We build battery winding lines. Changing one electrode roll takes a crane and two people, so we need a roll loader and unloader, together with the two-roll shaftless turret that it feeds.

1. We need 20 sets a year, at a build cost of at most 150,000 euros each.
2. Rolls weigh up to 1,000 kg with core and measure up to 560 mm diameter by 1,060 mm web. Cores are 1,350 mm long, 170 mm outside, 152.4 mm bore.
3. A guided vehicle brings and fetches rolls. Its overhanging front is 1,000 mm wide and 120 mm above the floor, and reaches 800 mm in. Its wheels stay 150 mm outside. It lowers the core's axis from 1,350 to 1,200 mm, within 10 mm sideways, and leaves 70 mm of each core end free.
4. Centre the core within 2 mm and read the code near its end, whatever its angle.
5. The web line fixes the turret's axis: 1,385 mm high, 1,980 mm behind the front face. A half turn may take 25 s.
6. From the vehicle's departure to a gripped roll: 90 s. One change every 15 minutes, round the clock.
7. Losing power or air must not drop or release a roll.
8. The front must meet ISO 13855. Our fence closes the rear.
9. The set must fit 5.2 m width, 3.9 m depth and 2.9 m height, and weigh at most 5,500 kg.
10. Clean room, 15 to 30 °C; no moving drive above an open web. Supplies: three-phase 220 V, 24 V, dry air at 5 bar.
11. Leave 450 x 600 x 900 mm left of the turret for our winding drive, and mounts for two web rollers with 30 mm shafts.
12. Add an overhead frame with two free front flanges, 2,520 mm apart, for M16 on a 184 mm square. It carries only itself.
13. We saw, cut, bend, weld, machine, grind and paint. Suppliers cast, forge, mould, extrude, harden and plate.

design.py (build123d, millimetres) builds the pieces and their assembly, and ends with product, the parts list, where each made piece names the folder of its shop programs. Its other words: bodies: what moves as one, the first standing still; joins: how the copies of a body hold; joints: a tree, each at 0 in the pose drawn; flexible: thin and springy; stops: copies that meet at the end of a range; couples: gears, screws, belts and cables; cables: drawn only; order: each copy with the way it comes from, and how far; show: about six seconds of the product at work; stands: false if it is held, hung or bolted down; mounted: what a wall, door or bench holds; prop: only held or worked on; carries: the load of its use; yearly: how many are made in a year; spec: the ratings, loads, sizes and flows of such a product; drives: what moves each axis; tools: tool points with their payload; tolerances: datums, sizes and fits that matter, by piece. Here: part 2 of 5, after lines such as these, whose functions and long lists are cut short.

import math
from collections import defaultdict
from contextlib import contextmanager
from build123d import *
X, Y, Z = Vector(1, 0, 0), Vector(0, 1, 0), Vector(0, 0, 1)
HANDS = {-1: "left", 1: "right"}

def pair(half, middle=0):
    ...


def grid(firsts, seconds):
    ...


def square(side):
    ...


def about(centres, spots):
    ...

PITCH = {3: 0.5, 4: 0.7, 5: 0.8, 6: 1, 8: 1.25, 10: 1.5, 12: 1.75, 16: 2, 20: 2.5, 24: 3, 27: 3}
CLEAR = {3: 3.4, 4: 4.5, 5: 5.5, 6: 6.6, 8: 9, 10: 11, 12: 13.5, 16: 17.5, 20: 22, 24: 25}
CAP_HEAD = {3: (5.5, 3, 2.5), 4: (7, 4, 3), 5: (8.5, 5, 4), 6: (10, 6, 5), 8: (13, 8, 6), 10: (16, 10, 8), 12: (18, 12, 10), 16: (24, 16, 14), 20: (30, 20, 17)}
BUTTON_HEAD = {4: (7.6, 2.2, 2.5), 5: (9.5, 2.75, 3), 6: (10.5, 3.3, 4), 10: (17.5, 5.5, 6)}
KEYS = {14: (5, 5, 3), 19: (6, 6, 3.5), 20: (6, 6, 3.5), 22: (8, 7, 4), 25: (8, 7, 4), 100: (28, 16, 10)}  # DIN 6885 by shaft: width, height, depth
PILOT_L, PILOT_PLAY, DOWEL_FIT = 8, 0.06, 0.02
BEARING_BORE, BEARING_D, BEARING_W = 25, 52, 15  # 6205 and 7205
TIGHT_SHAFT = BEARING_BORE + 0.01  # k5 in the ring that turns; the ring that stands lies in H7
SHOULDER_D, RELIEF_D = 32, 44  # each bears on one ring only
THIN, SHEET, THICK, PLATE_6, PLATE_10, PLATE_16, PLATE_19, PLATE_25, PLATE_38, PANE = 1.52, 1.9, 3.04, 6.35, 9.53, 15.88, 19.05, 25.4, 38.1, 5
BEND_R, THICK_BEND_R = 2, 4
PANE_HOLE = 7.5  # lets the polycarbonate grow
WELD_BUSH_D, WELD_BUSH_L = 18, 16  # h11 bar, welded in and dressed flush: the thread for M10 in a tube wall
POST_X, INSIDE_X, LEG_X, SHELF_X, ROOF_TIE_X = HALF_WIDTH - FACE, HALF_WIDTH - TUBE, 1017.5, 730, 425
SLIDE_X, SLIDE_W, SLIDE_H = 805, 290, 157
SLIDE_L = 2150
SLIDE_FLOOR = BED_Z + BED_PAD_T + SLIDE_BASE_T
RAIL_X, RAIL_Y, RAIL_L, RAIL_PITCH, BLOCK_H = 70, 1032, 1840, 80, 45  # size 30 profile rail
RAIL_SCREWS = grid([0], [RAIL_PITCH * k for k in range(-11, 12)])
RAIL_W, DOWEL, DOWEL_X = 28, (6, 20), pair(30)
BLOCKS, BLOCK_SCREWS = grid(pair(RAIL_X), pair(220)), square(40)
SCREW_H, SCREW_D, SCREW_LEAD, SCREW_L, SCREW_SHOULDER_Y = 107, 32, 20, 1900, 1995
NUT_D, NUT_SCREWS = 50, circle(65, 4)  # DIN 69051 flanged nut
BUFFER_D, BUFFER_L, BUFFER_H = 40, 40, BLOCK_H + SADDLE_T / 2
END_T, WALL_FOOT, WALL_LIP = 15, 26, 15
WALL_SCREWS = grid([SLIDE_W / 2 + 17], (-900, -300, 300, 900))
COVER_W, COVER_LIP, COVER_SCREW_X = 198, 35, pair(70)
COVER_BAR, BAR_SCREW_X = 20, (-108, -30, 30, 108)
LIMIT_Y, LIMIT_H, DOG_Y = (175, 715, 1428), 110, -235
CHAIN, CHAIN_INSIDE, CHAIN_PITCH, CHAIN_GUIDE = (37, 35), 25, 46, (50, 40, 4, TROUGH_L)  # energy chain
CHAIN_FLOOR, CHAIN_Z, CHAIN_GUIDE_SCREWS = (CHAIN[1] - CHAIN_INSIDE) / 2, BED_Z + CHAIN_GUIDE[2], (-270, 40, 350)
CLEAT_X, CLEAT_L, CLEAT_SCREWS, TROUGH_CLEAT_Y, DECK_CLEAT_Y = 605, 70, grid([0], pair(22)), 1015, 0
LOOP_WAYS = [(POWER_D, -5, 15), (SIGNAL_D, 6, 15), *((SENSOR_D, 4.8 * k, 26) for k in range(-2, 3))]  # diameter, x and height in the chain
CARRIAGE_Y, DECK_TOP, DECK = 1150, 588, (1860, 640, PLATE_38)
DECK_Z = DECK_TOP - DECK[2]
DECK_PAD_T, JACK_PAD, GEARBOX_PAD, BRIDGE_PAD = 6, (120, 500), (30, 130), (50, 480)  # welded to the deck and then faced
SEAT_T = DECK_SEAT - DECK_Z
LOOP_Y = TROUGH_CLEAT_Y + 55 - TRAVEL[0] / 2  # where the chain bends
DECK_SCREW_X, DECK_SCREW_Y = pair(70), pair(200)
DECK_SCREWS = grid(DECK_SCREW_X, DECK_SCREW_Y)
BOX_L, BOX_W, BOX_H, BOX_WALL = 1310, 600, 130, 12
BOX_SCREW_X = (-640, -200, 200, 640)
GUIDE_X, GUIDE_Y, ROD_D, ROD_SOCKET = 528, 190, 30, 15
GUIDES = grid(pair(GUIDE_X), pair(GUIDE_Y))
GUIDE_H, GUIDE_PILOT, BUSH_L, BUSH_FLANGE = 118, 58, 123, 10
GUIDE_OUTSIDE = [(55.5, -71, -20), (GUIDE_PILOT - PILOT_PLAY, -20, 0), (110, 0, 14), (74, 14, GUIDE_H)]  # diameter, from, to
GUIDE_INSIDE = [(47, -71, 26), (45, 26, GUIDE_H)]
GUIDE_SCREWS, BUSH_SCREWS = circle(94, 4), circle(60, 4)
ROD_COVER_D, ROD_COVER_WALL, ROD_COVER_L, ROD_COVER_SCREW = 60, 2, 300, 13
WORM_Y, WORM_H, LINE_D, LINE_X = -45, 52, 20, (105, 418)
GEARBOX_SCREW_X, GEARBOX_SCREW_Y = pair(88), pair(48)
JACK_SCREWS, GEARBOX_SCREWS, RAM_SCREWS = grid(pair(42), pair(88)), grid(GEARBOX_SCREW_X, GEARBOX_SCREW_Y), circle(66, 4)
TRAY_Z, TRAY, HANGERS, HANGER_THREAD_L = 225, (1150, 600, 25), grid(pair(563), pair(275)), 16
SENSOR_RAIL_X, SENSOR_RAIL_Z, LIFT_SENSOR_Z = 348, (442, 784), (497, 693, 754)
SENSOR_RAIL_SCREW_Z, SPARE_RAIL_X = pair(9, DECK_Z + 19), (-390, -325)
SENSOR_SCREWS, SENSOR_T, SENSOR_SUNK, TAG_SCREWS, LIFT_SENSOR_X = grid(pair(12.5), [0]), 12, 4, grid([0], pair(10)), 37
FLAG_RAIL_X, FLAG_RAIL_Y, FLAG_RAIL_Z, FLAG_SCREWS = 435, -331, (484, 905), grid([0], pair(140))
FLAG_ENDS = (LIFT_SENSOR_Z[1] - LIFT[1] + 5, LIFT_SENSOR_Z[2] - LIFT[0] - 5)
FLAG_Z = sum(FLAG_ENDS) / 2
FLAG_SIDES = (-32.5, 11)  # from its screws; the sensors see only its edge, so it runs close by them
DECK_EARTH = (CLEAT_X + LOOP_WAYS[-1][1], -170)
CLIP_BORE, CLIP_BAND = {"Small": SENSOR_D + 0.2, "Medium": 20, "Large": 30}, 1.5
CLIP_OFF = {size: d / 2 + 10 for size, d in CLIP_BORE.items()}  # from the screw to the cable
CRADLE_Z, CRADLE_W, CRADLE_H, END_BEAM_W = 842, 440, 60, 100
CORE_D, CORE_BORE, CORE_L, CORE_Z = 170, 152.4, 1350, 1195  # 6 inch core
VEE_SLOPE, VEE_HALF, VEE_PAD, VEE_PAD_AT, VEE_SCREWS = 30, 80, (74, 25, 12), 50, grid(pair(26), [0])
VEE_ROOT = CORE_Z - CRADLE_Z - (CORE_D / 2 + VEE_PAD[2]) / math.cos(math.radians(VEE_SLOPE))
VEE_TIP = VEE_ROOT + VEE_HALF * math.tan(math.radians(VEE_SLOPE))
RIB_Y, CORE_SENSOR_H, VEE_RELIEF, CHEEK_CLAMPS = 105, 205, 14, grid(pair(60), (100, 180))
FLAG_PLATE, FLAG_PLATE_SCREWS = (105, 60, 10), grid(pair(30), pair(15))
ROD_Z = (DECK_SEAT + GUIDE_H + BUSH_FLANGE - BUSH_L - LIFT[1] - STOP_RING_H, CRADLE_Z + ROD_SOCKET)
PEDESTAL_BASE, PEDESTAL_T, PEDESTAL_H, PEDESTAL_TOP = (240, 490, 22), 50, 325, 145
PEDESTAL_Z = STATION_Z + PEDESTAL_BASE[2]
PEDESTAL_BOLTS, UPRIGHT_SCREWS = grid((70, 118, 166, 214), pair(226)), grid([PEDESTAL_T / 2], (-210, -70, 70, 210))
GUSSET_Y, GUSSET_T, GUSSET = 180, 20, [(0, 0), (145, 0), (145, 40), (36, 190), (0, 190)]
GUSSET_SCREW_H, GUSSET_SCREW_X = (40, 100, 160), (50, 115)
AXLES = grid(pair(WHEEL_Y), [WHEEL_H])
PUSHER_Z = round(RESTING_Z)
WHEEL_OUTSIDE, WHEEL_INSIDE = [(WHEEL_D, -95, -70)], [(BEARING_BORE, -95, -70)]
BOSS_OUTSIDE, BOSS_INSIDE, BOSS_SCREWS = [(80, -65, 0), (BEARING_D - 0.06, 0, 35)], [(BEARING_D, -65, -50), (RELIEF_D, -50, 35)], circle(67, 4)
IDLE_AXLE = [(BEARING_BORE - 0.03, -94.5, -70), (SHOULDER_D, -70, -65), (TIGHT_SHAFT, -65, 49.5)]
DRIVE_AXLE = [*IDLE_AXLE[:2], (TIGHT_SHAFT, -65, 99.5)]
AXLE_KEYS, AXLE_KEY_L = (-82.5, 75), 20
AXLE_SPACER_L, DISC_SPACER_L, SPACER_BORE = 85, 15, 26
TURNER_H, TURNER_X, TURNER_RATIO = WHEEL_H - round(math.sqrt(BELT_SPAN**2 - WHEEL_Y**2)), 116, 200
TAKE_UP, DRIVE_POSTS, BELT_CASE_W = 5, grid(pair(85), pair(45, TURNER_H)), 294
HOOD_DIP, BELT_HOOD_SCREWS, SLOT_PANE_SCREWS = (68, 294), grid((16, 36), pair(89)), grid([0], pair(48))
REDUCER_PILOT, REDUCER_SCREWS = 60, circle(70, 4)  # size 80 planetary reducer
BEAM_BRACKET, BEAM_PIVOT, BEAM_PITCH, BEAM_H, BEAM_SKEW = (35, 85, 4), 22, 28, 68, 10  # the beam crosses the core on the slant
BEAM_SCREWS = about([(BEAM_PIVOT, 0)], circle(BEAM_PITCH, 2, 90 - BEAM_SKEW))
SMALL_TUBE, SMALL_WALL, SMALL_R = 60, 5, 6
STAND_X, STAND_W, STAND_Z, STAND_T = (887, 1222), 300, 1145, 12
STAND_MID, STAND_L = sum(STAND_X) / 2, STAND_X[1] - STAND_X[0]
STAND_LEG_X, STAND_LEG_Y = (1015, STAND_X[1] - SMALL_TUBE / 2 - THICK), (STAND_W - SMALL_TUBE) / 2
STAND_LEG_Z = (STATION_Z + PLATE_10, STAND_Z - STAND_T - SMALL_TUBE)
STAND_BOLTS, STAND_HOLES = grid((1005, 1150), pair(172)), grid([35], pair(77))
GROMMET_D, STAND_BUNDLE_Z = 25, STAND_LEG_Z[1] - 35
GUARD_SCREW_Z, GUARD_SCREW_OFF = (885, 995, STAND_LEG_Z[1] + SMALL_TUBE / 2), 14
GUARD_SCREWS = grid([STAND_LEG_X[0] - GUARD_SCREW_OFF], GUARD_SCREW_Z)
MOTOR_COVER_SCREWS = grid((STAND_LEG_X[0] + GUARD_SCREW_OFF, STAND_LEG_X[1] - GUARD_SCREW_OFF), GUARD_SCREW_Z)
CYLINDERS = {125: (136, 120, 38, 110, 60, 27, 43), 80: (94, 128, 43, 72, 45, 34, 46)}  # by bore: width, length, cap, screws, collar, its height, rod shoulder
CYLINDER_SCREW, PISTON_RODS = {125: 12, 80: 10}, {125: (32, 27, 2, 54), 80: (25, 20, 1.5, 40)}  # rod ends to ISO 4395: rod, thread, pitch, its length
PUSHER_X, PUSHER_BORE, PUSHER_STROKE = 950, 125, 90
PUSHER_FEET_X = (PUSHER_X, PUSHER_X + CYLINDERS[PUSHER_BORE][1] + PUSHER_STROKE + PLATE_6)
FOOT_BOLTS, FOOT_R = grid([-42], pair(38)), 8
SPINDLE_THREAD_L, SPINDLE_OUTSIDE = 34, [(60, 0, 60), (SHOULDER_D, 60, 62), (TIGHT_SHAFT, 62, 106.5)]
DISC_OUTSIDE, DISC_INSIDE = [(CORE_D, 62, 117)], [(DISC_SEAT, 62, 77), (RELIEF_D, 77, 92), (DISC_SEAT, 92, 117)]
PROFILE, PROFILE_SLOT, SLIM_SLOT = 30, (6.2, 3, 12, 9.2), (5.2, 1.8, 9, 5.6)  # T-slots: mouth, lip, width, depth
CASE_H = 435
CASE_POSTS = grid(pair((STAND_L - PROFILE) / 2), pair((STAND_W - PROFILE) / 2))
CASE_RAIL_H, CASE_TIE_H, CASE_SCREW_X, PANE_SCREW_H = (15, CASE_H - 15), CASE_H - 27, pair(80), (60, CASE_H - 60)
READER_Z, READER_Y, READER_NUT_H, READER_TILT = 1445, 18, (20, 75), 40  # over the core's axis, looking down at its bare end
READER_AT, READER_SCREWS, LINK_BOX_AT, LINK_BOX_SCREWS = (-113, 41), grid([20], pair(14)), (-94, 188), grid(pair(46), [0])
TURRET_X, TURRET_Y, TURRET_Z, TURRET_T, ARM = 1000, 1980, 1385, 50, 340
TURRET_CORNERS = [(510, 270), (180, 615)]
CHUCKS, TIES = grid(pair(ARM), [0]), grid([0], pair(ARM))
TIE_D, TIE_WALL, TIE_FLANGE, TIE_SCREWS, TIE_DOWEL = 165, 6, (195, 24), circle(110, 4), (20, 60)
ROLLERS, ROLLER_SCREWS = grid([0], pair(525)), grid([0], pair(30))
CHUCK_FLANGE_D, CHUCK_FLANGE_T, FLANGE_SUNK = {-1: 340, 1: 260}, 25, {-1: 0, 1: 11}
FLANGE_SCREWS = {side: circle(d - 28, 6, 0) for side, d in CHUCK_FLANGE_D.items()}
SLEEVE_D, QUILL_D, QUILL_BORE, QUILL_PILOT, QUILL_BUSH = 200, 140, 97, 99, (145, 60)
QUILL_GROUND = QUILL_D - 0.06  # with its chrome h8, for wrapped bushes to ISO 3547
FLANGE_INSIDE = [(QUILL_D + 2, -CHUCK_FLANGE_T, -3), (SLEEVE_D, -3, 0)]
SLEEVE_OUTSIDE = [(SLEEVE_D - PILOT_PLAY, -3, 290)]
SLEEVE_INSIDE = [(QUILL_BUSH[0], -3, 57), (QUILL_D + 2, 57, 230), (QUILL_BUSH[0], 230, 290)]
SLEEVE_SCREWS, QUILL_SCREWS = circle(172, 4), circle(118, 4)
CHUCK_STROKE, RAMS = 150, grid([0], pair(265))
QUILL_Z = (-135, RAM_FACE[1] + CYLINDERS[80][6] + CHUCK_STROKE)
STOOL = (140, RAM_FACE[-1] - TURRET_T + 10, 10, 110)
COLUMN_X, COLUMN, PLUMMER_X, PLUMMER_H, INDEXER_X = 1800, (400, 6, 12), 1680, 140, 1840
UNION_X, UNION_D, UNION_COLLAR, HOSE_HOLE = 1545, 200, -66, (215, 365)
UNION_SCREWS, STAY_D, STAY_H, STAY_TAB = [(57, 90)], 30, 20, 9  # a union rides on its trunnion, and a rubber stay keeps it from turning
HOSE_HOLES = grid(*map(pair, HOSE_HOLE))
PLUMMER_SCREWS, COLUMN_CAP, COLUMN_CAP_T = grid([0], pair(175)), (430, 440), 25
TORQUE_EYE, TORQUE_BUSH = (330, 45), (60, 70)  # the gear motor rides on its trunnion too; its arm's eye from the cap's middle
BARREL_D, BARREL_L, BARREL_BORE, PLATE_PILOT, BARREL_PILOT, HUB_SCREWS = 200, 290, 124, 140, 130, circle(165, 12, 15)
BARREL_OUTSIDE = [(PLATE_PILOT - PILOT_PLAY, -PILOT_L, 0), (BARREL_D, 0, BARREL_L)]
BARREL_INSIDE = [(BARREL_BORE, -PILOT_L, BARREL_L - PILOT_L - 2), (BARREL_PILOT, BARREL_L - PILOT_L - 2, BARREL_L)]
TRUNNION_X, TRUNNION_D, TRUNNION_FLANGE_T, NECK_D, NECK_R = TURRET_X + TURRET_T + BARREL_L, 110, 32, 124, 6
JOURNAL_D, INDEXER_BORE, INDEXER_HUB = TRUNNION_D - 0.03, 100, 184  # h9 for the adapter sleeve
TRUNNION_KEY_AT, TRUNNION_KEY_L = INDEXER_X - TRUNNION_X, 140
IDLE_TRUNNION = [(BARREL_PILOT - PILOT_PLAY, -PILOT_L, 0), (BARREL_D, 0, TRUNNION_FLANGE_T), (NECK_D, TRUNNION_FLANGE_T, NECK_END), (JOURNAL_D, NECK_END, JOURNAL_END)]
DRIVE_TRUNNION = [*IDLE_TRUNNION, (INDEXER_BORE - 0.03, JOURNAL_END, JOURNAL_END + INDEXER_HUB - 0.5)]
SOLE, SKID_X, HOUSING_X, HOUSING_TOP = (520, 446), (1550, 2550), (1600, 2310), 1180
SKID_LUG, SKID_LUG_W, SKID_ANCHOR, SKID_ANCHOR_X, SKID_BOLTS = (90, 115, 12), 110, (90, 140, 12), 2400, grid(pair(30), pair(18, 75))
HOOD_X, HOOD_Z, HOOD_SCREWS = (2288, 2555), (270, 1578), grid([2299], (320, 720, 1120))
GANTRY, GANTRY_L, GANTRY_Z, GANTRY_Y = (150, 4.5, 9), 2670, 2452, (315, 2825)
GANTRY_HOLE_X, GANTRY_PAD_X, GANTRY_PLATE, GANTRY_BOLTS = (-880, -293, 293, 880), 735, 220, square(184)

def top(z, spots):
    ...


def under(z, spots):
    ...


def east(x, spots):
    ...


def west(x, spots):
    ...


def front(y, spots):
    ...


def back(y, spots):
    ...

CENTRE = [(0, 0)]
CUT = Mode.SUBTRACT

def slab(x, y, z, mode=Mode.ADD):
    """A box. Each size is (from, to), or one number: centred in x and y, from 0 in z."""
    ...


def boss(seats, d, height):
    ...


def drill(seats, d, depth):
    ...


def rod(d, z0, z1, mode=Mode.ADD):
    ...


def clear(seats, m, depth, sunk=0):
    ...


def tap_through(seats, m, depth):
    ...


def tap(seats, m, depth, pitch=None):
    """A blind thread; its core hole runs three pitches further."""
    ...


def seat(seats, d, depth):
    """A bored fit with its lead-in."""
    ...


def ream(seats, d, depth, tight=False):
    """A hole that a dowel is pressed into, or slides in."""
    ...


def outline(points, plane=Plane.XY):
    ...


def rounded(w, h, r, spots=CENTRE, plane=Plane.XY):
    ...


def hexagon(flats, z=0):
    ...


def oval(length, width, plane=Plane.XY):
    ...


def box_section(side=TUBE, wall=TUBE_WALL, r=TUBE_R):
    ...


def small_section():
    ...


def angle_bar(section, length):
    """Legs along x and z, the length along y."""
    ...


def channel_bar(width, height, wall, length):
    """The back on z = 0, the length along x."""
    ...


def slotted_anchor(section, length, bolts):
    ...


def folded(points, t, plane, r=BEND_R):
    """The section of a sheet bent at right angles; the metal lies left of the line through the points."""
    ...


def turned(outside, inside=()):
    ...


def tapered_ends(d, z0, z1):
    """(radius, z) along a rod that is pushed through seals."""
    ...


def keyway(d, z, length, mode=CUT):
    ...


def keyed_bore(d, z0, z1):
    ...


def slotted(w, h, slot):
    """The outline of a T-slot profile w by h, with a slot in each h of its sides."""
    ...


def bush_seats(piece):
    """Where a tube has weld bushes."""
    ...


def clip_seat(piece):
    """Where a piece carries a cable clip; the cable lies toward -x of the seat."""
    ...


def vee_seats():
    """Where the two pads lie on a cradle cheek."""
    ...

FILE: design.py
def make_slide_wall():
    with BuildPart() as piece:
        x = SLIDE_W / 2
        extrude(folded([(x + WALL_FOOT, THICK), (x, THICK), (x, SLIDE_H), (x - WALL_LIP, SLIDE_H)], THICK, Plane.XZ, THICK_BEND_R), SLIDE_L / 2 - END_T - 0.5, both=True)
        clear(top(THICK, WALL_SCREWS), 6, THICK)
        sensors = {(end * (y - SLIDE_L / 2), LIMIT_H) for y in LIMIT_Y for end in (-1, 1)}
        tap_through(east(x, about(sorted(sensors), SENSOR_SCREWS)), 3, THICK)
    return piece.part


def make_slide_cover():
    with BuildPart() as piece:
        x = COVER_W / 2
        extrude(folded([(x, -COVER_LIP), (x, SHEET), (-x, SHEET), (-x, -COVER_LIP)], SHEET, Plane.XZ.offset(-40)), SLIDE_L - 60, dir=Y)
        slab(COVER_W - 12, (END_T + 0.5, SLIDE_L), SHEET)
        clear(top(SHEET, grid(COVER_SCREW_X, (END_T + COVER_BAR / 2, SLIDE_L - END_T / 2))), 6, SHEET)
    return piece.part


def make_travel_dog():
    with BuildPart() as piece:
        drop = DECK_Z - SLIDE_FLOOR - LIMIT_H + 12
        extrude(folded([(0, -drop), (0, 0), (-40, 0)], THICK, Plane.XZ, THICK_BEND_R), 20, both=True)
        clear(top(0, about([(-28, 0)], TAG_SCREWS)), 5, THICK)
    return piece.part


# Carriage and lift

DOG_X = SLIDE_X - SLIDE_W / 2 - SENSOR_T - 3


def make_deck():
    with BuildPart() as piece:
        t = DECK[2]
        slab(*DECK)
        drill(top(t, GUIDES), GUIDE_PILOT + 4, t)
        drill(top(t, grid(pair(GUIDE_X), [0])), 66, t)
        extrude(rounded(140, 140, 8, [(0, WORM_Y)]), t, mode=CUT)
        extrude(rounded(310, 420, 40, grid(pair(285), [0])), t, mode=CUT)  # lightening windows
        clear(top(t, about(grid(pair(SLIDE_X), [0]), DECK_SCREWS)), 12, t)
        clear(top(t, grid(BOX_SCREW_X, pair((BOX_W - BOX_WALL) / 2))), 6, t)
        clear(top(t, HANGERS), 5, t)
        tap(top(t, about(GUIDES, GUIDE_SCREWS) + about([(0, WORM_Y)], GEARBOX_SCREWS)), 8, 16)
        tap(top(t, about(grid(pair(GUIDE_X), [0]), JACK_SCREWS)), 10, 20)
        tap(under(0, about(grid(pair(DOG_X - 28), [DOG_Y]), TAG_SCREWS) + about([(CLEAT_X, DECK_CLEAT_Y)], CLEAT_SCREWS) + [DECK_EARTH]), 5, 10)
        tap(front(-DECK[1] / 2, grid((SENSOR_RAIL_X, *SPARE_RAIL_X), [z - DECK_Z for z in SENSOR_RAIL_SCREW_Z])), 5, 12)
    return piece.part


def make_jack_pad():
    with BuildPart() as piece:
        guides = grid([0], pair(GUIDE_Y))
        slab(*JACK_PAD, DECK_PAD_T)
        seat(top(DECK_PAD_T, guides), GUIDE_PILOT, DECK_PAD_T)
        drill(top(DECK_PAD_T, CENTRE), 62, DECK_PAD_T)
        clear(top(DECK_PAD_T, about(guides, GUIDE_SCREWS)), 8, DECK_PAD_T)
        clear(top(DECK_PAD_T, JACK_SCREWS), 10, DECK_PAD_T)
    return piece.part


def make_gearbox_pad():
    with BuildPart() as piece:
        slab(*GEARBOX_PAD, DECK_PAD_T)
        clear(top(DECK_PAD_T, grid([0], GEARBOX_SCREW_Y)), 8, DECK_PAD_T)
    return piece.part


def make_bridge_pad():
    with BuildPart() as piece:
        slab(*BRIDGE_PAD, DECK_PAD_T)
        clear(top(DECK_PAD_T, grid([0], DECK_SCREW_Y)), 12, DECK_PAD_T)
    return piece.part


def make_box_side():
    with BuildPart() as piece:
        slab(BOX_L, BOX_WALL, BOX_H)
        tap(under(0, grid(BOX_SCREW_X, [0])), 6, 14)
        tap_through(front(-BOX_WALL / 2, [(-315, 105)]), 5, BOX_WALL)
    return piece.part


def make_box_end():
    with BuildPart() as piece:
        slab(BOX_WALL, BOX_W - 2 * BOX_WALL, BOX_H)
    return piece.part


def make_box_lid():
    with BuildPart() as piece:
        slab(BOX_L, BOX_W, PLATE_6)
        extrude(rounded(120, 520, 8, grid(pair(GUIDE_X), [0])), PLATE_6, mode=CUT)
        extrude(rounded(135, 190, 5, [(0, -20)]), PLATE_6, mode=CUT)
        tap_through([clip_seat("Box lid")], 5, PLATE_6)
    return piece.part


def make_guide_housing():
    with BuildPart() as piece:
        revolve(turned(GUIDE_OUTSIDE, GUIDE_INSIDE), Axis.Z)
        clear(under(0, GUIDE_SCREWS), 8, GUIDE_OUTSIDE[2][2])
        tap(top(GUIDE_H, BUSH_SCREWS), 6, 14)
        spot, r = [(0, -SEAT_T - ROD_COVER_SCREW)], GUIDE_OUTSIDE[0][0] / 2
        tap_through(east(r, spot) + west(-r, spot), 4, 6)
    return piece.part


def make_guide_rod():
    with BuildPart() as piece:
        length = ROD_Z[1] - ROD_Z[0]
        revolve(outline([(0, 0), *tapered_ends(ROD_D, 0, length), (0, length)], Plane.XZ), Axis.Z)
        tap(top(length, CENTRE) + under(0, CENTRE), 12, 25)
    return piece.part


def make_rod_cover():
    with BuildPart() as piece:
        rod(ROD_COVER_D, -ROD_COVER_L, 0)
        rod(ROD_COVER_D - 2 * ROD_COVER_WALL, -ROD_COVER_L, 0, CUT)
        clear(east(ROD_COVER_D / 2, [(0, -ROD_COVER_SCREW)]), 4, ROD_COVER_D)
    return piece.part


LINE_KEYS = (14, LINE_X[1] - LINE_X[0] - 14)


def make_line_shaft():
    with BuildPart() as piece:
        rod(LINE_D, 0, LINE_X[1] - LINE_X[0])
        for z in LINE_KEYS:
            keyway(LINE_D, z, AXLE_KEY_L)
    return piece.part


def make_tray():
    with BuildPart() as piece:
        length, width, lip = TRAY
        extrude(folded([(-width / 2, lip), (-width / 2, 0), (width / 2, 0), (width / 2, lip)], SHEET, Plane.YZ), length / 2, both=True)
        clear(top(SHEET, HANGERS), 5, SHEET)
    return piece.part


def make_tray_hanger():
    with BuildPart() as piece:
        length = DECK_Z - TRAY_Z - SHEET
        extrude(outline(slotted(20, 20, SLIM_SLOT)), length)
        rod(4.2, 0, length, CUT)
        tap_through(top(length, CENTRE) + under(0, CENTRE), 5, HANGER_THREAD_L)
    return piece.part


def make_sensor_rail():
    with BuildPart() as piece:
        z0, z1 = SENSOR_RAIL_Z
        extrude(outline(slotted(40, 20, SLIM_SLOT)), z1 - z0)
        drill(under(0, grid(pair(10), [0])), 4.2, z1 - z0)
        with Locations((0, 0, -z0)):
            clear(back(10, grid([0], SENSOR_RAIL_SCREW_Z)), 5, 20)
            tap(back(10, about(grid([0], LIFT_SENSOR_Z), TAG_SCREWS)), 5, 10)
    return piece.part


def make_flag_rail():
    with BuildPart() as piece:
        z0, z1 = FLAG_RAIL_Z
        extrude(outline(slotted(40, 20, SLIM_SLOT)), z1 - z0)
        drill(under(0, grid(pair(10), [0])), 4.2, z1 - z0)
        with Locations((0, 0, -z0)):
            clear(back(10, about([(0, CRADLE_Z + CRADLE_H / 2)], TAG_SCREWS)), 5, 20)
            tap(back(10, about([(0, FLAG_Z)], FLAG_SCREWS)), 5, 10)
    return piece.part


def make_sensor_tag():
    with BuildPart() as piece:
        extrude(rounded(66, 40, 2, [(23, 0)]), THICK)
        clear(top(THICK, TAG_SCREWS), 5, THICK)
        tap_through(top(THICK, about([(LIFT_SENSOR_X, 0)], SENSOR_SCREWS)), 3, THICK)
    return piece.part


def make_lift_flag():
    with BuildPart() as piece:
        extrude(rounded(FLAG_SIDES[1] - FLAG_SIDES[0], FLAG_ENDS[1] - FLAG_ENDS[0], 2, [(sum(FLAG_SIDES) / 2, 0)]), THICK)
        clear(top(THICK, FLAG_SCREWS), 5, THICK)
    return piece.part


def make_flag_plate():
    with BuildPart() as piece:
        slab(*FLAG_PLATE)
        clear(top(FLAG_PLATE[2], FLAG_PLATE_SCREWS), 6, FLAG_PLATE[2])  # wide, to set the flag's gap
    return piece.part


def make_flag_post():
    with BuildPart() as piece:
        length = -FLAG_RAIL_Y - CRADLE_W / 2 - FLAG_PLATE[2]
        slab(25, 40, length)
        tap(top(length, TAG_SCREWS), 5, 12)
    return piece.part


# Cradle


def make_cradle_end_beam():
    with BuildPart() as piece:
        slab(END_BEAM_W, CRADLE_W, CRADLE_H)
        seat(under(0, grid([0], pair(GUIDE_Y))), ROD_D, ROD_SOCKET)
        clear(top(CRADLE_H, grid([0], pair(GUIDE_Y))), 12, CRADLE_H, sunk=20)
        clear(top(CRADLE_H, RAM_SCREWS), 10, CRADLE_H, sunk=14)
    return piece.part


def make_cradle_tube():
    with BuildPart() as piece:
        extrude(small_section(), GUIDE_X - END_BEAM_W / 2, both=True)
        tap_through(east(SMALL_TUBE / 2, [(z, side * FLAG_RAIL_X + x) for x, z in FLAG_PLATE_SCREWS for side in HANDS]) + [clip_seat("Cradle tube")], 5, SMALL_WALL)
    return piece.part


def make_cradle_floor():
    with BuildPart() as piece:
        slab(2 * GUIDE_X - END_BEAM_W - 10, CRADLE_W - SMALL_TUBE, THICK)
        extrude(rounded(260, 24, 6, grid(pair(245), pair(140))), THICK, mode=CUT)
    return piece.part


def cheek_outline(stock=0):
    """A cradle cheek; stock is what the blank has more on its V."""
    half = [(VEE_HALF, VEE_TIP + stock), (RIB_Y + 10, VEE_TIP + stock), (RIB_Y + 10, VEE_TIP - 15), (CRADLE_W / 2, 92), (CRADLE_W / 2, 0)]
    return [(-y, z) for y, z in half[::-1]] + [(0, VEE_ROOT + stock)] + half


def vee_edge():
    half = [(VEE_HALF, VEE_TIP), (RIB_Y + 25, VEE_TIP)]
    return [(-y, z) for y, z in half[::-1]] + [(0, VEE_ROOT)] + half


def make_cradle_cheek():
    with BuildPart() as piece:
        extrude(outline(cheek_outline(), Plane.YZ), PLATE_25, dir=X)
        drill(east(PLATE_25, [(0, VEE_ROOT)]), VEE_RELIEF, PLATE_25)  # relief at the root of the V
        clear(east(PLATE_25, CHEEK_CLAMPS), 6, PLATE_25)  # hold it while the V is milled
        tap([pad * spot for pad in vee_seats() for spot in top(0, VEE_SCREWS)], 5, 12)
        tap(west(0, [(y, CORE_SENSOR_H + z) for z, y in SENSOR_SCREWS]), 3, 6)
    return piece.part


def make_cheek_rib():
    with BuildPart() as piece:
        extrude(outline([(0, 0), (0, 205), (-30, 205), (-30, 40), (-45, 15), (-45, 0)], Plane.XZ), PLATE_10 / 2, both=True)
    return piece.part


def make_cradle_pad():
    with BuildPart() as piece:
        slab(*VEE_PAD)
        clear(top(VEE_PAD[2], VEE_SCREWS), 5, VEE_PAD[2], sunk=6)
    return piece.part


# Stations

GUSSET_FEET = grid([PEDESTAL_T + x for x in GUSSET_SCREW_X], pair(GUSSET_Y))


def make_pedestal_base():
    with BuildPart() as piece:
        length, width, t = PEDESTAL_BASE
        slab((0, length), width, (-t, 0))
        clear(under(-t, PEDESTAL_BOLTS), 10, t)
        clear(under(-t, UPRIGHT_SCREWS), 10, t, sunk=11)
        clear(under(-t, GUSSET_FEET), 8, t, sunk=10)
    return piece.part


def make_idle_pedestal():
    with BuildPart() as piece:
        half = [(PEDESTAL_BASE[1] / 2, 0), (PEDESTAL_BASE[1] / 2, 62), (PEDESTAL_TOP, PEDESTAL_H)]
        extrude(outline(half + [(-y, z) for y, z in half[::-1]], Plane.YZ), PEDESTAL_T, dir=X)
        drill(east(PEDESTAL_T, [(0, PUSHER_Z - PEDESTAL_Z)]), CORE_D + 20, PEDESTAL_T)  # way for the pusher disc
        seat(east(PEDESTAL_T, AXLES), BEARING_D, PEDESTAL_T)
        clear(east(PEDESTAL_T, about(AXLES, BOSS_SCREWS)), 6, PEDESTAL_T, sunk=10)
        clear(west(0, grid(pair(GUSSET_Y), GUSSET_SCREW_H)), 8, PEDESTAL_T, sunk=9)
        tap(under(0, UPRIGHT_SCREWS), 10, 22)
        tap(top(PEDESTAL_H, grid(pair(BEAM_PITCH / 2, PEDESTAL_T / 2), pair(PEDESTAL_TOP - BEAM_PIVOT))), 5, 10)
    return piece.part


def make_drive_pedestal():
    with BuildPart() as piece:
        add(make_idle_pedestal())
        extrude(oval(120, 70, Plane((0, 0, TURNER_H), x_dir=Z, z_dir=X)), PEDESTAL_T, mode=CUT)  # shows the motor pulley and its belts
        tap(west(0, [(y, TURNER_H + z) for z, y in SLOT_PANE_SCREWS]) + top(PEDESTAL_H, BELT_HOOD_SCREWS), 5, 10)
        tap(east(PEDESTAL_T, DRIVE_POSTS), 8, 20)
    return piece.part


def make_pedestal_gusset():
    with BuildPart() as piece:
        extrude(outline(GUSSET, Plane.XZ), GUSSET_T / 2, both=True)
        tap(west(0, grid([0], GUSSET_SCREW_H)) + under(0, grid(GUSSET_SCREW_X, [0])), 8, 16)
    return piece.part


def make_wheel_boss():
    with BuildPart() as piece:
        revolve(turned(BOSS_OUTSIDE, BOSS_INSIDE), Axis.Z)
        tap(top(0, BOSS_SCREWS), 6, 12)
    return piece.part


def make_core_wheel():
    with BuildPart() as piece:
        revolve(turned(WHEEL_OUTSIDE, WHEEL_INSIDE), Axis.Z)
        keyed_bore(*WHEEL_INSIDE[0])
    return piece.part


def make_idle_axle():
    with BuildPart() as piece:
        revolve(turned(IDLE_AXLE), Axis.Z)
        keyway(BEARING_BORE, AXLE_KEYS[0], AXLE_KEY_L)
        tap(under(IDLE_AXLE[0][1], CENTRE) + top(IDLE_AXLE[-1][2], CENTRE), 10, 20)
    return piece.part


def make_drive_axle():
    with BuildPart() as piece:
        revolve(turned(DRIVE_AXLE), Axis.Z)
        for z in AXLE_KEYS:
            keyway(BEARING_BORE, z, AXLE_KEY_L)
        tap(under(DRIVE_AXLE[0][1], CENTRE) + top(DRIVE_AXLE[-1][2], CENTRE), 10, 20)
    return piece.part


def spacer_steps(length):
    return [(SHOULDER_D, 0, length)], [(SPACER_BORE, 0, length)]


def make_axle_spacer():
    with BuildPart() as piece:
        revolve(turned(*spacer_steps(AXLE_SPACER_L)), Axis.Z)
    return piece.part


def make_disc_spacer():
    with BuildPart() as piece:
        revolve(turned(*spacer_steps(DISC_SPACER_L)), Axis.Z)
    return piece.part


def make_wheel_drive_plate():
    with BuildPart() as piece:
        gap = TAKE_UP + 1  # it slides down on its slots to tighten both belts, and closes their case
        slab((0, PLATE_6), BELT_CASE_W, (gap, PEDESTAL_H - gap))
        slab((0, PLATE_6), 2 * (HOOD_DIP[0] + gap), (HOOD_DIP[1] - gap, PEDESTAL_H), CUT)
        drill(east(PLATE_6, [(0, TURNER_H)]), REDUCER_PILOT + 0.3, PLATE_6)
        clear(east(PLATE_6, about([(0, TURNER_H)], REDUCER_SCREWS)), 6, PLATE_6)
        for spot in east(0, DRIVE_POSTS):
            extrude(oval(CLEAR[8] + 2 * TAKE_UP, CLEAR[8], Plane(spot)), PLATE_6, mode=CUT)
    return piece.part


def make_drive_post():
    with BuildPart() as piece:
        rod(25, 0, TURNER_X - PEDESTAL_T)
        clear(under(0, CENTRE), 8, TURNER_X - PEDESTAL_T)
    return piece.part


def make_belt_hood():
    with BuildPart() as piece:
        half = [HOOD_DIP, (HOOD_DIP[0], PEDESTAL_H), (BELT_CASE_W / 2, PEDESTAL_H)]  # dips under the pusher disc
        x0, x1 = PEDESTAL_T + 3, TURNER_X + 10
        extrude(folded([(-y, z) for y, z in half[::-1]] + half, THIN, Plane.YZ.offset(x0)), x1 - x0, dir=X)
        for _, y in BELT_HOOD_SCREWS[:2]:
            slab((6, x0), pair(12, y), (PEDESTAL_H, PEDESTAL_H + THIN))
        clear(under(PEDESTAL_H, BELT_HOOD_SCREWS), 6, THIN)
    return piece.part


def make_slot_pane():
    with BuildPart() as piece:
        extrude(rounded(140, 126, 10), PANE)
        drill(top(PANE, SLOT_PANE_SCREWS), CLEAR[6], PANE)
    return piece.part


def make_beam_bracket():
    with BuildPart() as piece:
        angle_bar(BEAM_BRACKET, PEDESTAL_T)
        clear(top(BEAM_BRACKET[2], BEAM_SCREWS), 5, BEAM_BRACKET[2])
        tap_through(east(BEAM_BRACKET[2], about([(0, BEAM_H)], SENSOR_SCREWS)), 3, BEAM_BRACKET[2])
    return piece.part


def make_stand_foot():
    with BuildPart() as piece:
        with Locations((-STAND_MID, 0, 0)):
            slab((976, STAND_X[1]), STAND_W + 6, PLATE_10)
            slab((976, 1170), STAND_W + 80, PLATE_10)
            clear(top(PLATE_10, STAND_BOLTS), 10, PLATE_10)
    return piece.part


def make_stand_leg():
    with BuildPart() as piece:
        extrude(small_section(), STAND_LEG_Z[1] - STAND_LEG_Z[0])
        tap_through(east(SMALL_TUBE / 2, grid(pair(GUARD_SCREW_OFF), [z - STAND_LEG_Z[0] for z in GUARD_SCREW_Z[:2]])), 5, SMALL_WALL)
        tap_through([clip_seat("Stand leg")], 5, SMALL_WALL)
    return piece.part


def make_stand_rail():
    with BuildPart() as piece:
        extrude(small_section(), STAND_L / 2 - THICK, both=True)
        spots = [(0, x - STAND_MID) for x, z in GUARD_SCREWS + MOTOR_COVER_SCREWS if z == GUARD_SCREW_Z[2]]
        tap_through(front(-SMALL_TUBE / 2, spots) + back(SMALL_TUBE / 2, spots) + [clip_seat("Stand rail")], 5, SMALL_WALL)
    return piece.part


def make_stand_tie():
    with BuildPart() as piece:
        extrude(small_section(), STAND_W / 2 - SMALL_TUBE, both=True)
    return piece.part


def make_stand_cap():
    with BuildPart() as piece:
        extrude(rounded(SMALL_TUBE, SMALL_TUBE, SMALL_R), THICK)
    return piece.part


def make_stand_top():
    with BuildPart() as piece:
        slab(STAND_L, STAND_W, (-STAND_T, 0))
        drill(top(0, STAND_HOLES), GROMMET_D, STAND_T)  # for tubes and cables
        tap_through(top(0, about([(x - STAND_MID, 0) for x in PUSHER_FEET_X], FOOT_BOLTS)), 10, STAND_T)
        tap_through(top(0, grid(CASE_SCREW_X, pair((STAND_W - PROFILE) / 2))), 6, STAND_T)
    return piece.part


def make_cylinder_foot():
    with BuildPart() as piece:
        width, _, _, screws, collar, *_ = CYLINDERS[PUSHER_BORE]
        axis = [(0, PUSHER_Z - STAND_Z)]
        extrude(folded([(-58, 0), (0, 0), (0, axis[0][1] + width / 2 + 3)], PLATE_6, Plane.XZ, FOOT_R), width / 2 + 3, both=True)
        drill(east(0, axis), collar + 0.5, PLATE_6)
        clear(east(0, about(axis, square(screws))), CYLINDER_SCREW[PUSHER_BORE], PLATE_6)
        clear(under(0, FOOT_BOLTS), 10, PLATE_6)
    return piece.part


def make_pusher_spindle():
    with BuildPart() as piece:
        revolve(turned(SPINDLE_OUTSIDE), Axis.Z)
        _, m, pitch, _ = PISTON_RODS[PUSHER_BORE]
        tap(under(0, CENTRE), m, SPINDLE_THREAD_L, pitch)
        tap(top(SPINDLE_OUTSIDE[-1][2], CENTRE), 10, 20)
    return piece.part


def make_pusher_disc():
    with BuildPart() as piece:
        revolve(turned(DISC_OUTSIDE, DISC_INSIDE), Axis.Z)
    return piece.part


def make_front_belt_guard():
    with BuildPart() as piece:
        x0, x1, x2 = SHELF_X + PEDESTAL_T + 2, STAND_X[0] - 6, STAND_LEG_X[0] - 1
        z0, z1, z2 = PEDESTAL_Z + 3 - STAND_Z, -STAND_T - 2, 55
        extrude(folded([(55, z2), (-THIN, z2), (-THIN, z0)], THIN, Plane.YZ.offset(x0 - STAND_MID)), x1 - x0, dir=X)
        slab((x1 - STAND_MID, x2 - STAND_MID), (-THIN, 0), (z0, z1))
        clear(back(0, about([(-STAND_MID, -STAND_Z)], GUARD_SCREWS)), 6, THIN)
    return piece.part


def make_rear_belt_guard():
    with BuildPart() as piece:
        add(make_front_belt_guard())
        mirror(about=Plane.XZ, mode=Mode.REPLACE)
    return piece.part

def make_motor_cover():
    with BuildPart() as piece:
        with Locations((-STAND_MID, 0, -STAND_Z)):
            slab((STAND_LEG_X[0] + 1, 1205), (-THIN, 0), (STAND_LEG_Z[0] + 8, STAND_Z - STAND_T - 2))
            slab((1085, 1142), (-THIN, 0), (910, 996), CUT)
            clear(back(0, MOTOR_COVER_SCREWS), 6, THIN)
    return piece.part


def case_post_seats():
    rails, tie, half = grid([0], CASE_RAIL_H), [(0, CASE_TIE_H)], PROFILE / 2
    return east(half, rails) + back(half, tie) + west(-half, rails) + front(-half, tie)


def sill_seats():
    return east(PROFILE / 2, grid([0], CASE_SCREW_X))


def make_case_post():
    with BuildPart() as piece:
        extrude(outline(slotted(PROFILE, PROFILE, PROFILE_SLOT)), CASE_H)
        rod(5, 0, CASE_H, CUT)
        tap_through(top(CASE_H, CENTRE), 6, 9)
        clear(case_post_seats(), 6, PROFILE / 2, sunk=PROFILE_SLOT[3])
    return piece.part


def make_case_rail():
    with BuildPart() as piece:
        half = STAND_L / 2 - PROFILE
        extrude(outline(slotted(PROFILE, PROFILE, PROFILE_SLOT)), half, both=True)
        rod(5, -half, half, CUT)
        tap_through(top(half, CENTRE) + under(-half, CENTRE), 6, 12)
    return piece.part


def make_case_sill():
    with BuildPart() as piece:
        add(make_case_rail())
        clear(sill_seats(), 6, PROFILE, sunk=PROFILE_SLOT[3])
    return piece.part


def make_case_tie():
    with BuildPart() as piece:
        half = STAND_W / 2 - PROFILE
        extrude(outline(slotted(PROFILE, PROFILE, PROFILE_SLOT)), half, both=True)
        rod(5, -half, half, CUT)
        tap_through(top(half, CENTRE) + under(-half, CENTRE), 6, 12)
    return piece.part


def make_case_pane():
    with BuildPart() as piece:
        extrude(rounded(STAND_L, CASE_H - 2, 3, [(0, CASE_H / 2)]), PANE)
        drill(top(PANE, grid(pair((STAND_L - PROFILE) / 2), PANE_SCREW_H)), CLEAR[6], PANE)
    return piece.part


def make_case_lid():
    with BuildPart() as piece:
        extrude(rounded(STAND_L - 2, STAND_W, 3), PANE)
        drill(top(PANE, CASE_POSTS), PANE_HOLE, PANE)
    return piece.part


def reader_seat():
    return front(0, [READER_AT])[0] * Rot(0, 0, -READER_TILT)


def make_reader_bracket():
    with BuildPart() as piece:
        slot, (x, z) = (STAND_W - PROFILE) / 2 - READER_Y, LINK_BOX_AT
        extrude(folded([(-90, 0), (0, 0), (0, slot + 13)], THICK, Plane.XY, THICK_BEND_R), 98, dir=Z)
        slab((-115, -90), (0, THICK), (8, 50))
        slab(pair(13, x + 36), (0, THICK), (98, z))
        slab(pair(55, x), (0, THICK), pair(23, z))
        clear(east(0, grid([slot], READER_NUT_H)), 5, THICK)
        tap_through([reader_seat() * spot for spot in top(0, READER_SCREWS)] + front(0, about([LINK_BOX_AT], LINK_BOX_SCREWS)), 3, THICK)
    return piece.part


# Turret


def turret_plate(side):
    quarter = TURRET_CORNERS + [(-x, y) for x, y in TURRET_CORNERS[::-1]]
    extrude(outline(quarter + [(-x, -y) for x, y in quarter]), TURRET_T)
    seat(top(TURRET_T, CHUCKS), SLEEVE_D, TURRET_T)
    seat(top(TURRET_T, CENTRE), PLATE_PILOT, PILOT_L + 2)
    ream(top(TURRET_T, TIES), TIE_DOWEL[0], TURRET_T)
    clear(top(TURRET_T, about(ROLLERS, ROLLER_SCREWS)), 10, TURRET_T)
    clear(top(TURRET_T, HUB_SCREWS + about(TIES, TIE_SCREWS)), 16, TURRET_T)
    tap(under(0, about(CHUCKS, FLANGE_SCREWS[side])), 10, 20)


def make_left_turret_plate():
    with BuildPart() as piece:
        turret_plate(-1)
        extrude(rounded(104, 104, 10, about(CHUCKS, RAMS)), TURRET_T, mode=CUT)
        drill(top(TURRET_T, HOSE_HOLES), GROMMET_D, TURRET_T)
    return piece.part


def make_right_turret_plate():
    with BuildPart() as piece:
        turret_plate(1)
        drill(top(TURRET_T, about(CHUCKS, RAMS)), 62, TURRET_T)
        clear(under(0, about(about(CHUCKS, RAMS), square(CYLINDERS[80][3]))), 10, TURRET_T)
    return piece.part


def make_cylinder_stool():
    with BuildPart() as piece:
        channel_bar(*STOOL)
        drill(under(0, CENTRE), CYLINDERS[80][4] + 1, STOOL[2])
        clear(under(0, square(CYLINDERS[80][3])), 10, STOOL[2])
    return piece.part


def make_tie_tube():
    with BuildPart() as piece:
        rod(TIE_D, *pair(TURRET_X - TIE_FLANGE[1]))
        rod(TIE_D - 2 * TIE_WALL, *pair(TURRET_X), CUT)
    return piece.part


def make_tie_flange():
    with BuildPart() as piece:
        rod(TIE_FLANGE[0], 0, TIE_FLANGE[1])
        tap_through(under(0, TIE_SCREWS), 16, TIE_FLANGE[1])
        ream(under(0, CENTRE), TIE_DOWEL[0], TIE_FLANGE[1], tight=True)
        tap([Rot(0, 0, turn) * east(TIE_FLANGE[0] / 2, [(0, TIE_FLANGE[1] / 2)])[0] for turn in range(0, 360, 60)], 8, 12)
    return piece.part


def make_trunnion_barrel():
    with BuildPart() as piece:
        revolve(turned(BARREL_OUTSIDE, BARREL_INSIDE), Axis.Z)
        tap(under(0, HUB_SCREWS) + top(BARREL_L, HUB_SCREWS), 16, 32)
    return piece.part


def trunnion(steps):
    body = revolve(turned(steps), Axis.Z)
    fillet(body.edges().filter_by(GeomType.CIRCLE).filter_by(lambda edge: abs(edge.radius - NECK_D / 2) < 0.01).sort_by(Axis.Z)[0], NECK_R)
    clear(top(TRUNNION_FLANGE_T, HUB_SCREWS), 16, TRUNNION_FLANGE_T)
    tap(top(steps[-1][2], CENTRE), 20, 36)


def make_idle_trunnion():
    with BuildPart() as piece:
        trunnion(IDLE_TRUNNION)
    return piece.part


def make_drive_trunnion():
    with BuildPart() as piece:
        trunnion(DRIVE_TRUNNION)
        keyway(INDEXER_BORE, TRUNNION_KEY_AT, TRUNNION_KEY_L)
    return piece.part


def make_trunnion_end_plate():
    with BuildPart() as piece:
        rod(INDEXER_BORE + 25, 0, PLATE_16)
        clear(top(PLATE_16, CENTRE), 20, PLATE_16)
    return piece.part


def make_torque_lug():
    with BuildPart() as piece:
        x, y, lip = TORQUE_EYE[0] - COLUMN[0] / 2, TORQUE_EYE[1], (COLUMN_CAP[1] - COLUMN[0]) / 2 + 3
        round_eye = [(x + 40, y - 25), (x + 40, y + 25), (x + 25, y + 40), (x - 25, y + 40)]
        extrude(outline([(0, -240), (30, -240), *round_eye, (lip + 30, -6), (lip, -6), (lip, -COLUMN_CAP_T), (0, -COLUMN_CAP_T)]), PLATE_16)
        clear(top(PLATE_16, [(x, y)]), 24, PLATE_16)
    return piece.part


def flange_steps(side):
    return [(CHUCK_FLANGE_D[side], -CHUCK_FLANGE_T, 0)], FLANGE_INSIDE


def chuck_flange(side):
    revolve(turned(*flange_steps(side)), Axis.Z)
    clear(under(-CHUCK_FLANGE_T, SLEEVE_SCREWS), 10, CHUCK_FLANGE_T, sunk=9)
    clear(under(-CHUCK_FLANGE_T, FLANGE_SCREWS[side]), 10, CHUCK_FLANGE_T, sunk=FLANGE_SUNK[side])


def make_large_chuck_flange():
    with BuildPart() as piece:
        chuck_flange(-1)
    return piece.part


def make_small_chuck_flange():
    with BuildPart() as piece:
        chuck_flange(1)
    return piece.part


def make_chuck_sleeve():
    with BuildPart() as piece:
        revolve(turned(SLEEVE_OUTSIDE, SLEEVE_INSIDE), Axis.Z)
        tap(under(SLEEVE_OUTSIDE[0][1], SLEEVE_SCREWS), 10, 20)
    return piece.part


def make_quill():
    with BuildPart() as piece:
        revolve(outline([(QUILL_BORE / 2, QUILL_Z[0]), *tapered_ends(QUILL_GROUND, *QUILL_Z), (QUILL_BORE / 2, QUILL_Z[1])], Plane.XZ), Axis.Z)
        drill(under(QUILL_Z[0], CENTRE), QUILL_PILOT, PILOT_L + 2)
        tap(under(QUILL_Z[0], QUILL_SCREWS) + top(QUILL_Z[1], QUILL_SCREWS), 10, 20)
    return piece.part


def make_yoke():
    with BuildPart() as piece:
        half = [(80, -50), (80, 50), (35, RAMS[1][1] + 35), (-35, RAMS[1][1] + 35)]
        extrude(outline(half + [(-x, -y) for x, y in half]), PLATE_19)
        drill(top(PLATE_19, CENTRE), 60, PLATE_19)
        clear(top(PLATE_19, QUILL_SCREWS), 10, PLATE_19)
        clear(top(PLATE_19, RAMS), 20, PLATE_19)
    return piece.part


def make_turret_column():
    with BuildPart() as piece:
        extrude(box_section(*COLUMN), TURRET_Z - PLUMMER_H - COLUMN_CAP_T - PLATE_16)
    return piece.part


def make_column_sole():
    with BuildPart() as piece:
        extrude(rounded(*SOLE, 20), PLATE_16)
        clear(top(PLATE_16, grid(pair(230), pair(170))), 16, PLATE_16)
    return piece.part


def make_column_cap():
    with BuildPart() as piece:
        extrude(rounded(*COLUMN_CAP, 15), COLUMN_CAP_T)
        tap_through(top(COLUMN_CAP_T, about([(PLUMMER_X - COLUMN_X, 0)], PLUMMER_SCREWS)), 24, COLUMN_CAP_T)
        tap_through(top(COLUMN_CAP_T, about([(UNION_X - COLUMN_X, 0)], UNION_SCREWS)), 8, COLUMN_CAP_T)
    return piece.part


HOUSING_Y = SOLE[1] / 2 + GANTRY[0] - PLATE_16


def make_housing_skid():
    with BuildPart() as piece:
        extrude(box_section(*GANTRY), SKID_X[1] - SKID_X[0])
        drill(bush_seats("Housing skid"), WELD_BUSH_D, GANTRY[1])
    return piece.part


def make_skid_lug():
    with BuildPart() as piece:
        angle_bar(SKID_LUG, SKID_LUG_W)
        clear(top(SKID_LUG[2], [(55, 0)]), 16, SKID_LUG[2])
    return piece.part


def make_lug_gusset():
    with BuildPart() as piece:
        extrude(outline([(0, 0), (72, 0), (72, 15), (15, 85), (0, 85)], Plane.XZ), PLATE_10 / 2, both=True)
    return piece.part


def make_skid_anchor():
    with BuildPart() as piece:
        slotted_anchor(SKID_ANCHOR, SKID_LUG_W, SKID_BOLTS)
    return piece.part


def make_housing_wall():
    with BuildPart() as piece:
        slab(HOUSING_X, PLATE_16, (GANTRY[0], HOUSING_TOP))
        tap_through(front(-PLATE_16 / 2, HOOD_SCREWS), 5, PLATE_16)
        tap_through(front(-PLATE_16 / 2, grid(pair(34, 2215), (525, 1090, 1130))), 8, PLATE_16)
        drill(front(-PLATE_16 / 2, [(2215, 300)]), 30, PLATE_16)
    return piece.part


def make_housing_hood():
    with BuildPart() as piece:
        x0, x1 = HOOD_X
        section = [(x0, -HOUSING_Y), (x1, -HOUSING_Y), (x1, HOUSING_Y), (x0, HOUSING_Y)]
        extrude(folded(section, SHEET, Plane.XY.offset(HOOD_Z[0])), HOOD_Z[1] - HOOD_Z[0], dir=Z)
        clear(front(-HOUSING_Y, HOOD_SCREWS), 6, 2 * HOUSING_Y)
    return piece.part


# Overhead frame


def make_overhead_beam():
    with BuildPart() as piece:
        extrude(box_section(*GANTRY), GANTRY_L / 2, both=True)
        drill(east(GANTRY[0] / 2, grid([0], GANTRY_HOLE_X)), 21, GANTRY[1])
    return piece.part


def make_overhead_girder():
    with BuildPart() as piece:
        extrude(box_section(*GANTRY), GANTRY_Y[1] - GANTRY_Y[0] - GANTRY[0])
    return piece.part


def make_overhead_column():
    with BuildPart() as piece:
        extrude(box_section(*GANTRY), GANTRY_Z - 3 * PLATE_16)
    return piece.part


def make_overhead_cap():
    with BuildPart() as piece:
        extrude(rounded(GANTRY[0], GANTRY[0], GANTRY[2]), THICK)
    return piece.part


def make_overhead_pad():
    with BuildPart() as piece:
        slab(160, GANTRY[0], 12)
    return piece.part


def make_overhead_flange():
    with BuildPart() as piece:
        extrude(rounded(GANTRY_PLATE, GANTRY_PLATE, 15), PLATE_16)
        clear(top(PLATE_16, GANTRY_BOLTS), 16, PLATE_16)
    return piece.part


def make_column_head():
    with BuildPart() as piece:
        extrude(rounded(GANTRY_PLATE, GANTRY_PLATE, 15), PLATE_16)
        tap_through(top(PLATE_16, GANTRY_BOLTS), 16, PLATE_16)
    return piece.part


# Bought parts


def make_cap_screw(m, length):
    d, h, key = CAP_HEAD[m]
    with BuildPart() as piece:
        rod(m, -length, 0)
        rod(d, 0, h)
        extrude(hexagon(key, 0.45 * h), h, mode=CUT)
    return piece.part


def make_hex_screw(length):
    """M24 to ISO 4017."""
    with BuildPart() as piece:
        rod(24, -length, 0)
        extrude(hexagon(36), 15)
    return piece.part


def make_dowel(d, length):
    with BuildPart() as piece:
        rod(d, 0, length)
        chamfer(piece.edges().filter_by(GeomType.CIRCLE), d / 10)
    return piece.part


def make_button_screw(m, length):
    """Thread lock screws are these with a patch of locking compound."""
    d, h, key = BUTTON_HEAD[m]
    with BuildPart() as piece:
        revolve(outline([(0, -length), (m / 2, -length), (m / 2, 0), (d / 2, 0), (d / 2, 0.25 * h), (0.24 * d, h), (0, h)], Plane.XZ), Axis.Z)
        extrude(hexagon(key, 0.35 * h), h, mode=CUT)
    return piece.part


def make_panel_screw(length):
    """An M5 button screw with its captive washer."""
    with BuildPart() as piece:
        add(Pos(0, 0, 1) * make_button_screw(5, length))
        rod(13, 0, 1)
    return piece.part


def make_cable_clip(size):
    """The screw stands at the origin, and the cable runs along y."""
    d, middle = CLIP_BORE[size], [(-CLIP_OFF[size], CLIP_BORE[size] / 2 + CLIP_BAND)]
    with BuildPart() as piece:
        slab((-CLIP_OFF[size], 7), 12, 2 * CLIP_BAND)
        boss(back(-6, middle), d + 2 * CLIP_BAND, 12)
        drill(back(6, middle), d, 12)
        clear(under(0, CENTRE), 5, 2 * CLIP_BAND)
    return piece.part


def make_ring(bore, d, width):
    with BuildPart() as piece:
        rod(d, 0, width)
        rod(bore, 0, width, CUT)
    return piece.part


def make_key(shaft, length):
    with BuildPart() as piece:
        extrude(oval(length, KEYS[shaft][0]), KEYS[shaft][1])
    return piece.part


def threads(seats, m, depth, pitch=None, male=False):
    return [{"male": male, "d": m, "pitch": pitch or PITCH[m], "from": list(s.position), "to": list((s * Pos(0, 0, -depth)).position)} for s in seats]


def make_cable_cleat():
    """An end bracket of the energy chain, with the comb that grips the leads."""
    with BuildPart() as piece:
        slab(CHAIN[0], CLEAT_L, CHAIN[1])
        slab(CHAIN_INSIDE, CLEAT_L, (CHAIN_FLOOR, CHAIN[1]), CUT)
        slab(CHAIN_INSIDE, 12, CHAIN[1])
        for d, x, h in LOOP_WAYS:
            drill(back(6, [(x, h)]), d + 0.2, 12)
        clear(under(0, CLEAT_SCREWS), 5, CHAIN_FLOOR)
    return piece.part


def make_energy_chain():
    """Its fixed end, and the links that lie in the guide."""
    length = LOOP_Y - TROUGH_CLEAT_Y
    with BuildPart() as piece:
        add(make_cable_cleat())
        slab(CHAIN[0], (CLEAT_L / 2, length), CHAIN[1])
        slab(CHAIN_INSIDE, (CLEAT_L / 2, length), (CHAIN_FLOOR, CHAIN[1] - CHAIN_FLOOR), CUT)
        for y in range(CLEAT_L // 2, int(length) - CHAIN_PITCH, CHAIN_PITCH):
            slab(CHAIN_INSIDE, (y, y + CHAIN_PITCH - 16), CHAIN[1], CUT)
    return piece.part


def make_grommet():
    with BuildPart() as piece:
        rod(GROMMET_D + 0.5, -STAND_T, 0)
        rod(30, 0, 2)
        rod(21, -STAND_T, 2, CUT)
    return piece.part


def make_earth_lug():
    with BuildPart() as piece:
        rod(9.5, 0, 1)
        slab((0, 10), 5, 1)
        boss(east(8, [(0, 2.9)]), 5.6, 14)
        rod(5.3, 0, 1, CUT)
    return piece.part


def make_nut(m, flats, height):
    with BuildPart() as piece:
        extrude(hexagon(flats), height)
        rod(m, 0, height, CUT)
    return piece.part


def make_slot_nut():
    with BuildPart() as piece:
        half = [(2.9, 0.9), (2.9, 0), (5.3, 0), (5.3, -3.2), (3.5, -5)]
        extrude(outline(half + [(-y, z) for y, z in half[::-1]], Plane.YZ), 8, both=True)
        rod(5, -5, 1, CUT)
    return piece.part


def make_levelling_foot():
    with BuildPart() as piece:
        revolve(outline([(0, 0), (35, 0), (35, 10), (16, 20), (0, 20)], Plane.XZ), Axis.Z)
        extrude(hexagon(24, 20), 10)
        rod(16, 30, 115)
    return piece.part


def make_eye_bolt():
    with BuildPart() as piece:
        revolve(outline([(0, -27), (8, -27), (8, 0), (17.5, 0), (17.5, 5), (4, 12), (0, 12)], Plane.XZ), Axis.Z)
        with Locations(*front(0, [(0, 32)])):
            Torus(24.5, 7)
    return piece.part


def make_tube_plug():
    with BuildPart() as piece:
        rod(ROD_COVER_D, -4, 0)
        rod(ROD_COVER_D - 2 * ROD_COVER_WALL + 1.5, 0, 14)
        rod(50, 0, 14, CUT)
    return piece.part


def make_end_buffer():
    with BuildPart() as piece:
        rod(BUFFER_D, 0, BUFFER_L)
        rod(8, -13, 0)
    return piece.part


def make_union_stay():
    with BuildPart() as piece:
        rod(STAY_D, 0, STAY_H)
        rod(8, -20, 0)
        drill(top(STAY_H, CENTRE), 8, 9)
    return piece.part


def rail_section(play=0.0):
    flank = RAIL_W / 2 + play
    half = [(flank, 0), (flank, 12), (flank - 4, 15), (flank - 4, 18), (flank, 21), (flank, 26 + play)]
    return outline(half + [(-x, z) for x, z in half[::-1]], Plane.XZ)


RAIL = "profile rail and carriage 30, standard, 1840 long, 38.7 kN"


def make_profile_rail():
    with BuildPart() as piece:
        extrude(rail_section(), RAIL_L / 2, both=True)
        clear(top(26, RAIL_SCREWS), 8, 26, sunk=12)
    return piece.part


def make_rail_block():
    with BuildPart() as piece:
        slab(60, 70, (6, BLOCK_H))
        slab(58, 97.4, (6, BLOCK_H - 2))
        extrude(rail_section(0.05), 50, both=True, mode=CUT)
        drill(top(BLOCK_H, BLOCK_SCREWS), 8, 10)
    return piece.part


BALL_SCREW = "ball screw and nut 32 x 20, thread 1900 long, 30 kN"
NUT_L, NUT_FLANGE, SCREW_KEY_AT = 85, 12, -83


def make_ball_screw():
    with BuildPart() as piece:
        rod(SCREW_D, 0, SCREW_L)
        rod(TIGHT_SHAFT, -2 * BEARING_W, SCREW_L + BEARING_W)
        rod(BEARING_BORE, -50, 0)
        rod(23.9, SCREW_L, SCREW_L + 20)
        rod(BEARING_BORE, SCREW_L + BEARING_W + 1.3, SCREW_L + 20)
        rod(LINE_D, -95, 0)
        keyway(LINE_D, SCREW_KEY_AT, AXLE_KEY_L)
    return piece.part


def make_ball_nut():
    with BuildPart() as piece:
        rod(80, 0, NUT_FLANGE)
        slab(80, 62, NUT_FLANGE, Mode.INTERSECT)
        rod(NUT_D - 0.03, NUT_FLANGE - NUT_L, 0)
        rod(SCREW_D + 0.1, -NUT_L, NUT_FLANGE, CUT)
        clear(top(NUT_FLANGE, NUT_SCREWS), 8, NUT_FLANGE)
    return piece.part


def make_bearing_lock_nut():
    with BuildPart() as piece:
        rod(SHOULDER_D, 0, 8)
        extrude(hexagon(36, 8), 10)
        rod(BEARING_BORE, 0, 18, CUT)
    return piece.part


def make_circlip():
    with BuildPart() as piece:
        rod(29.5, 0, 1.2)
        slab(12, (-16, -10), 1.2)
        rod(23.9, 0, 1.2, CUT)
        slab(4, (-17, 0), 1.2, CUT)
        drill(top(1.2, grid(pair(4), [-13.8])), 2, 1.2)
    return piece.part


COUPLING_L = 62


def make_coupling():
    with BuildPart() as piece:
        revolve(turned([(50, 0, 26), (42, 26, 36), (50, 36, COUPLING_L)]), Axis.Z)
        keyed_bore(LINE_D, 0, COUPLING_L)
        for z in (0, COUPLING_L - 22):
            slab((-25, 0), 1.5, (z, z + 22), CUT)
    return piece.part


# Servo motors by flange: length, pilot, screw circle, screw, shaft, shaft length. The flange lies on z = 0, the plugs look toward +x.
SERVOS = {60: (85, 50, 70, 5, 14, 30), 80: (155, 70, 90, 6, 19, 35), 130: (245, 110, 145, 8, 22, 55)}
SERVO_FLANGE, ENCODER_L = 10, 32
TRAVEL_SERVO = "AC servo motor 220 V 750 W, 2.4 N m, 3000 rpm, absolute encoder, spring brake 2.5 N m"
LIFT_SERVO = "AC servo motor 220 V 1500 W, 4.8 N m, 3000 rpm, absolute encoder, spring brake 8 N m"
WHEEL_SERVO = "AC servo motor 220 V 200 W, 0.64 N m, 3000 rpm, absolute encoder"
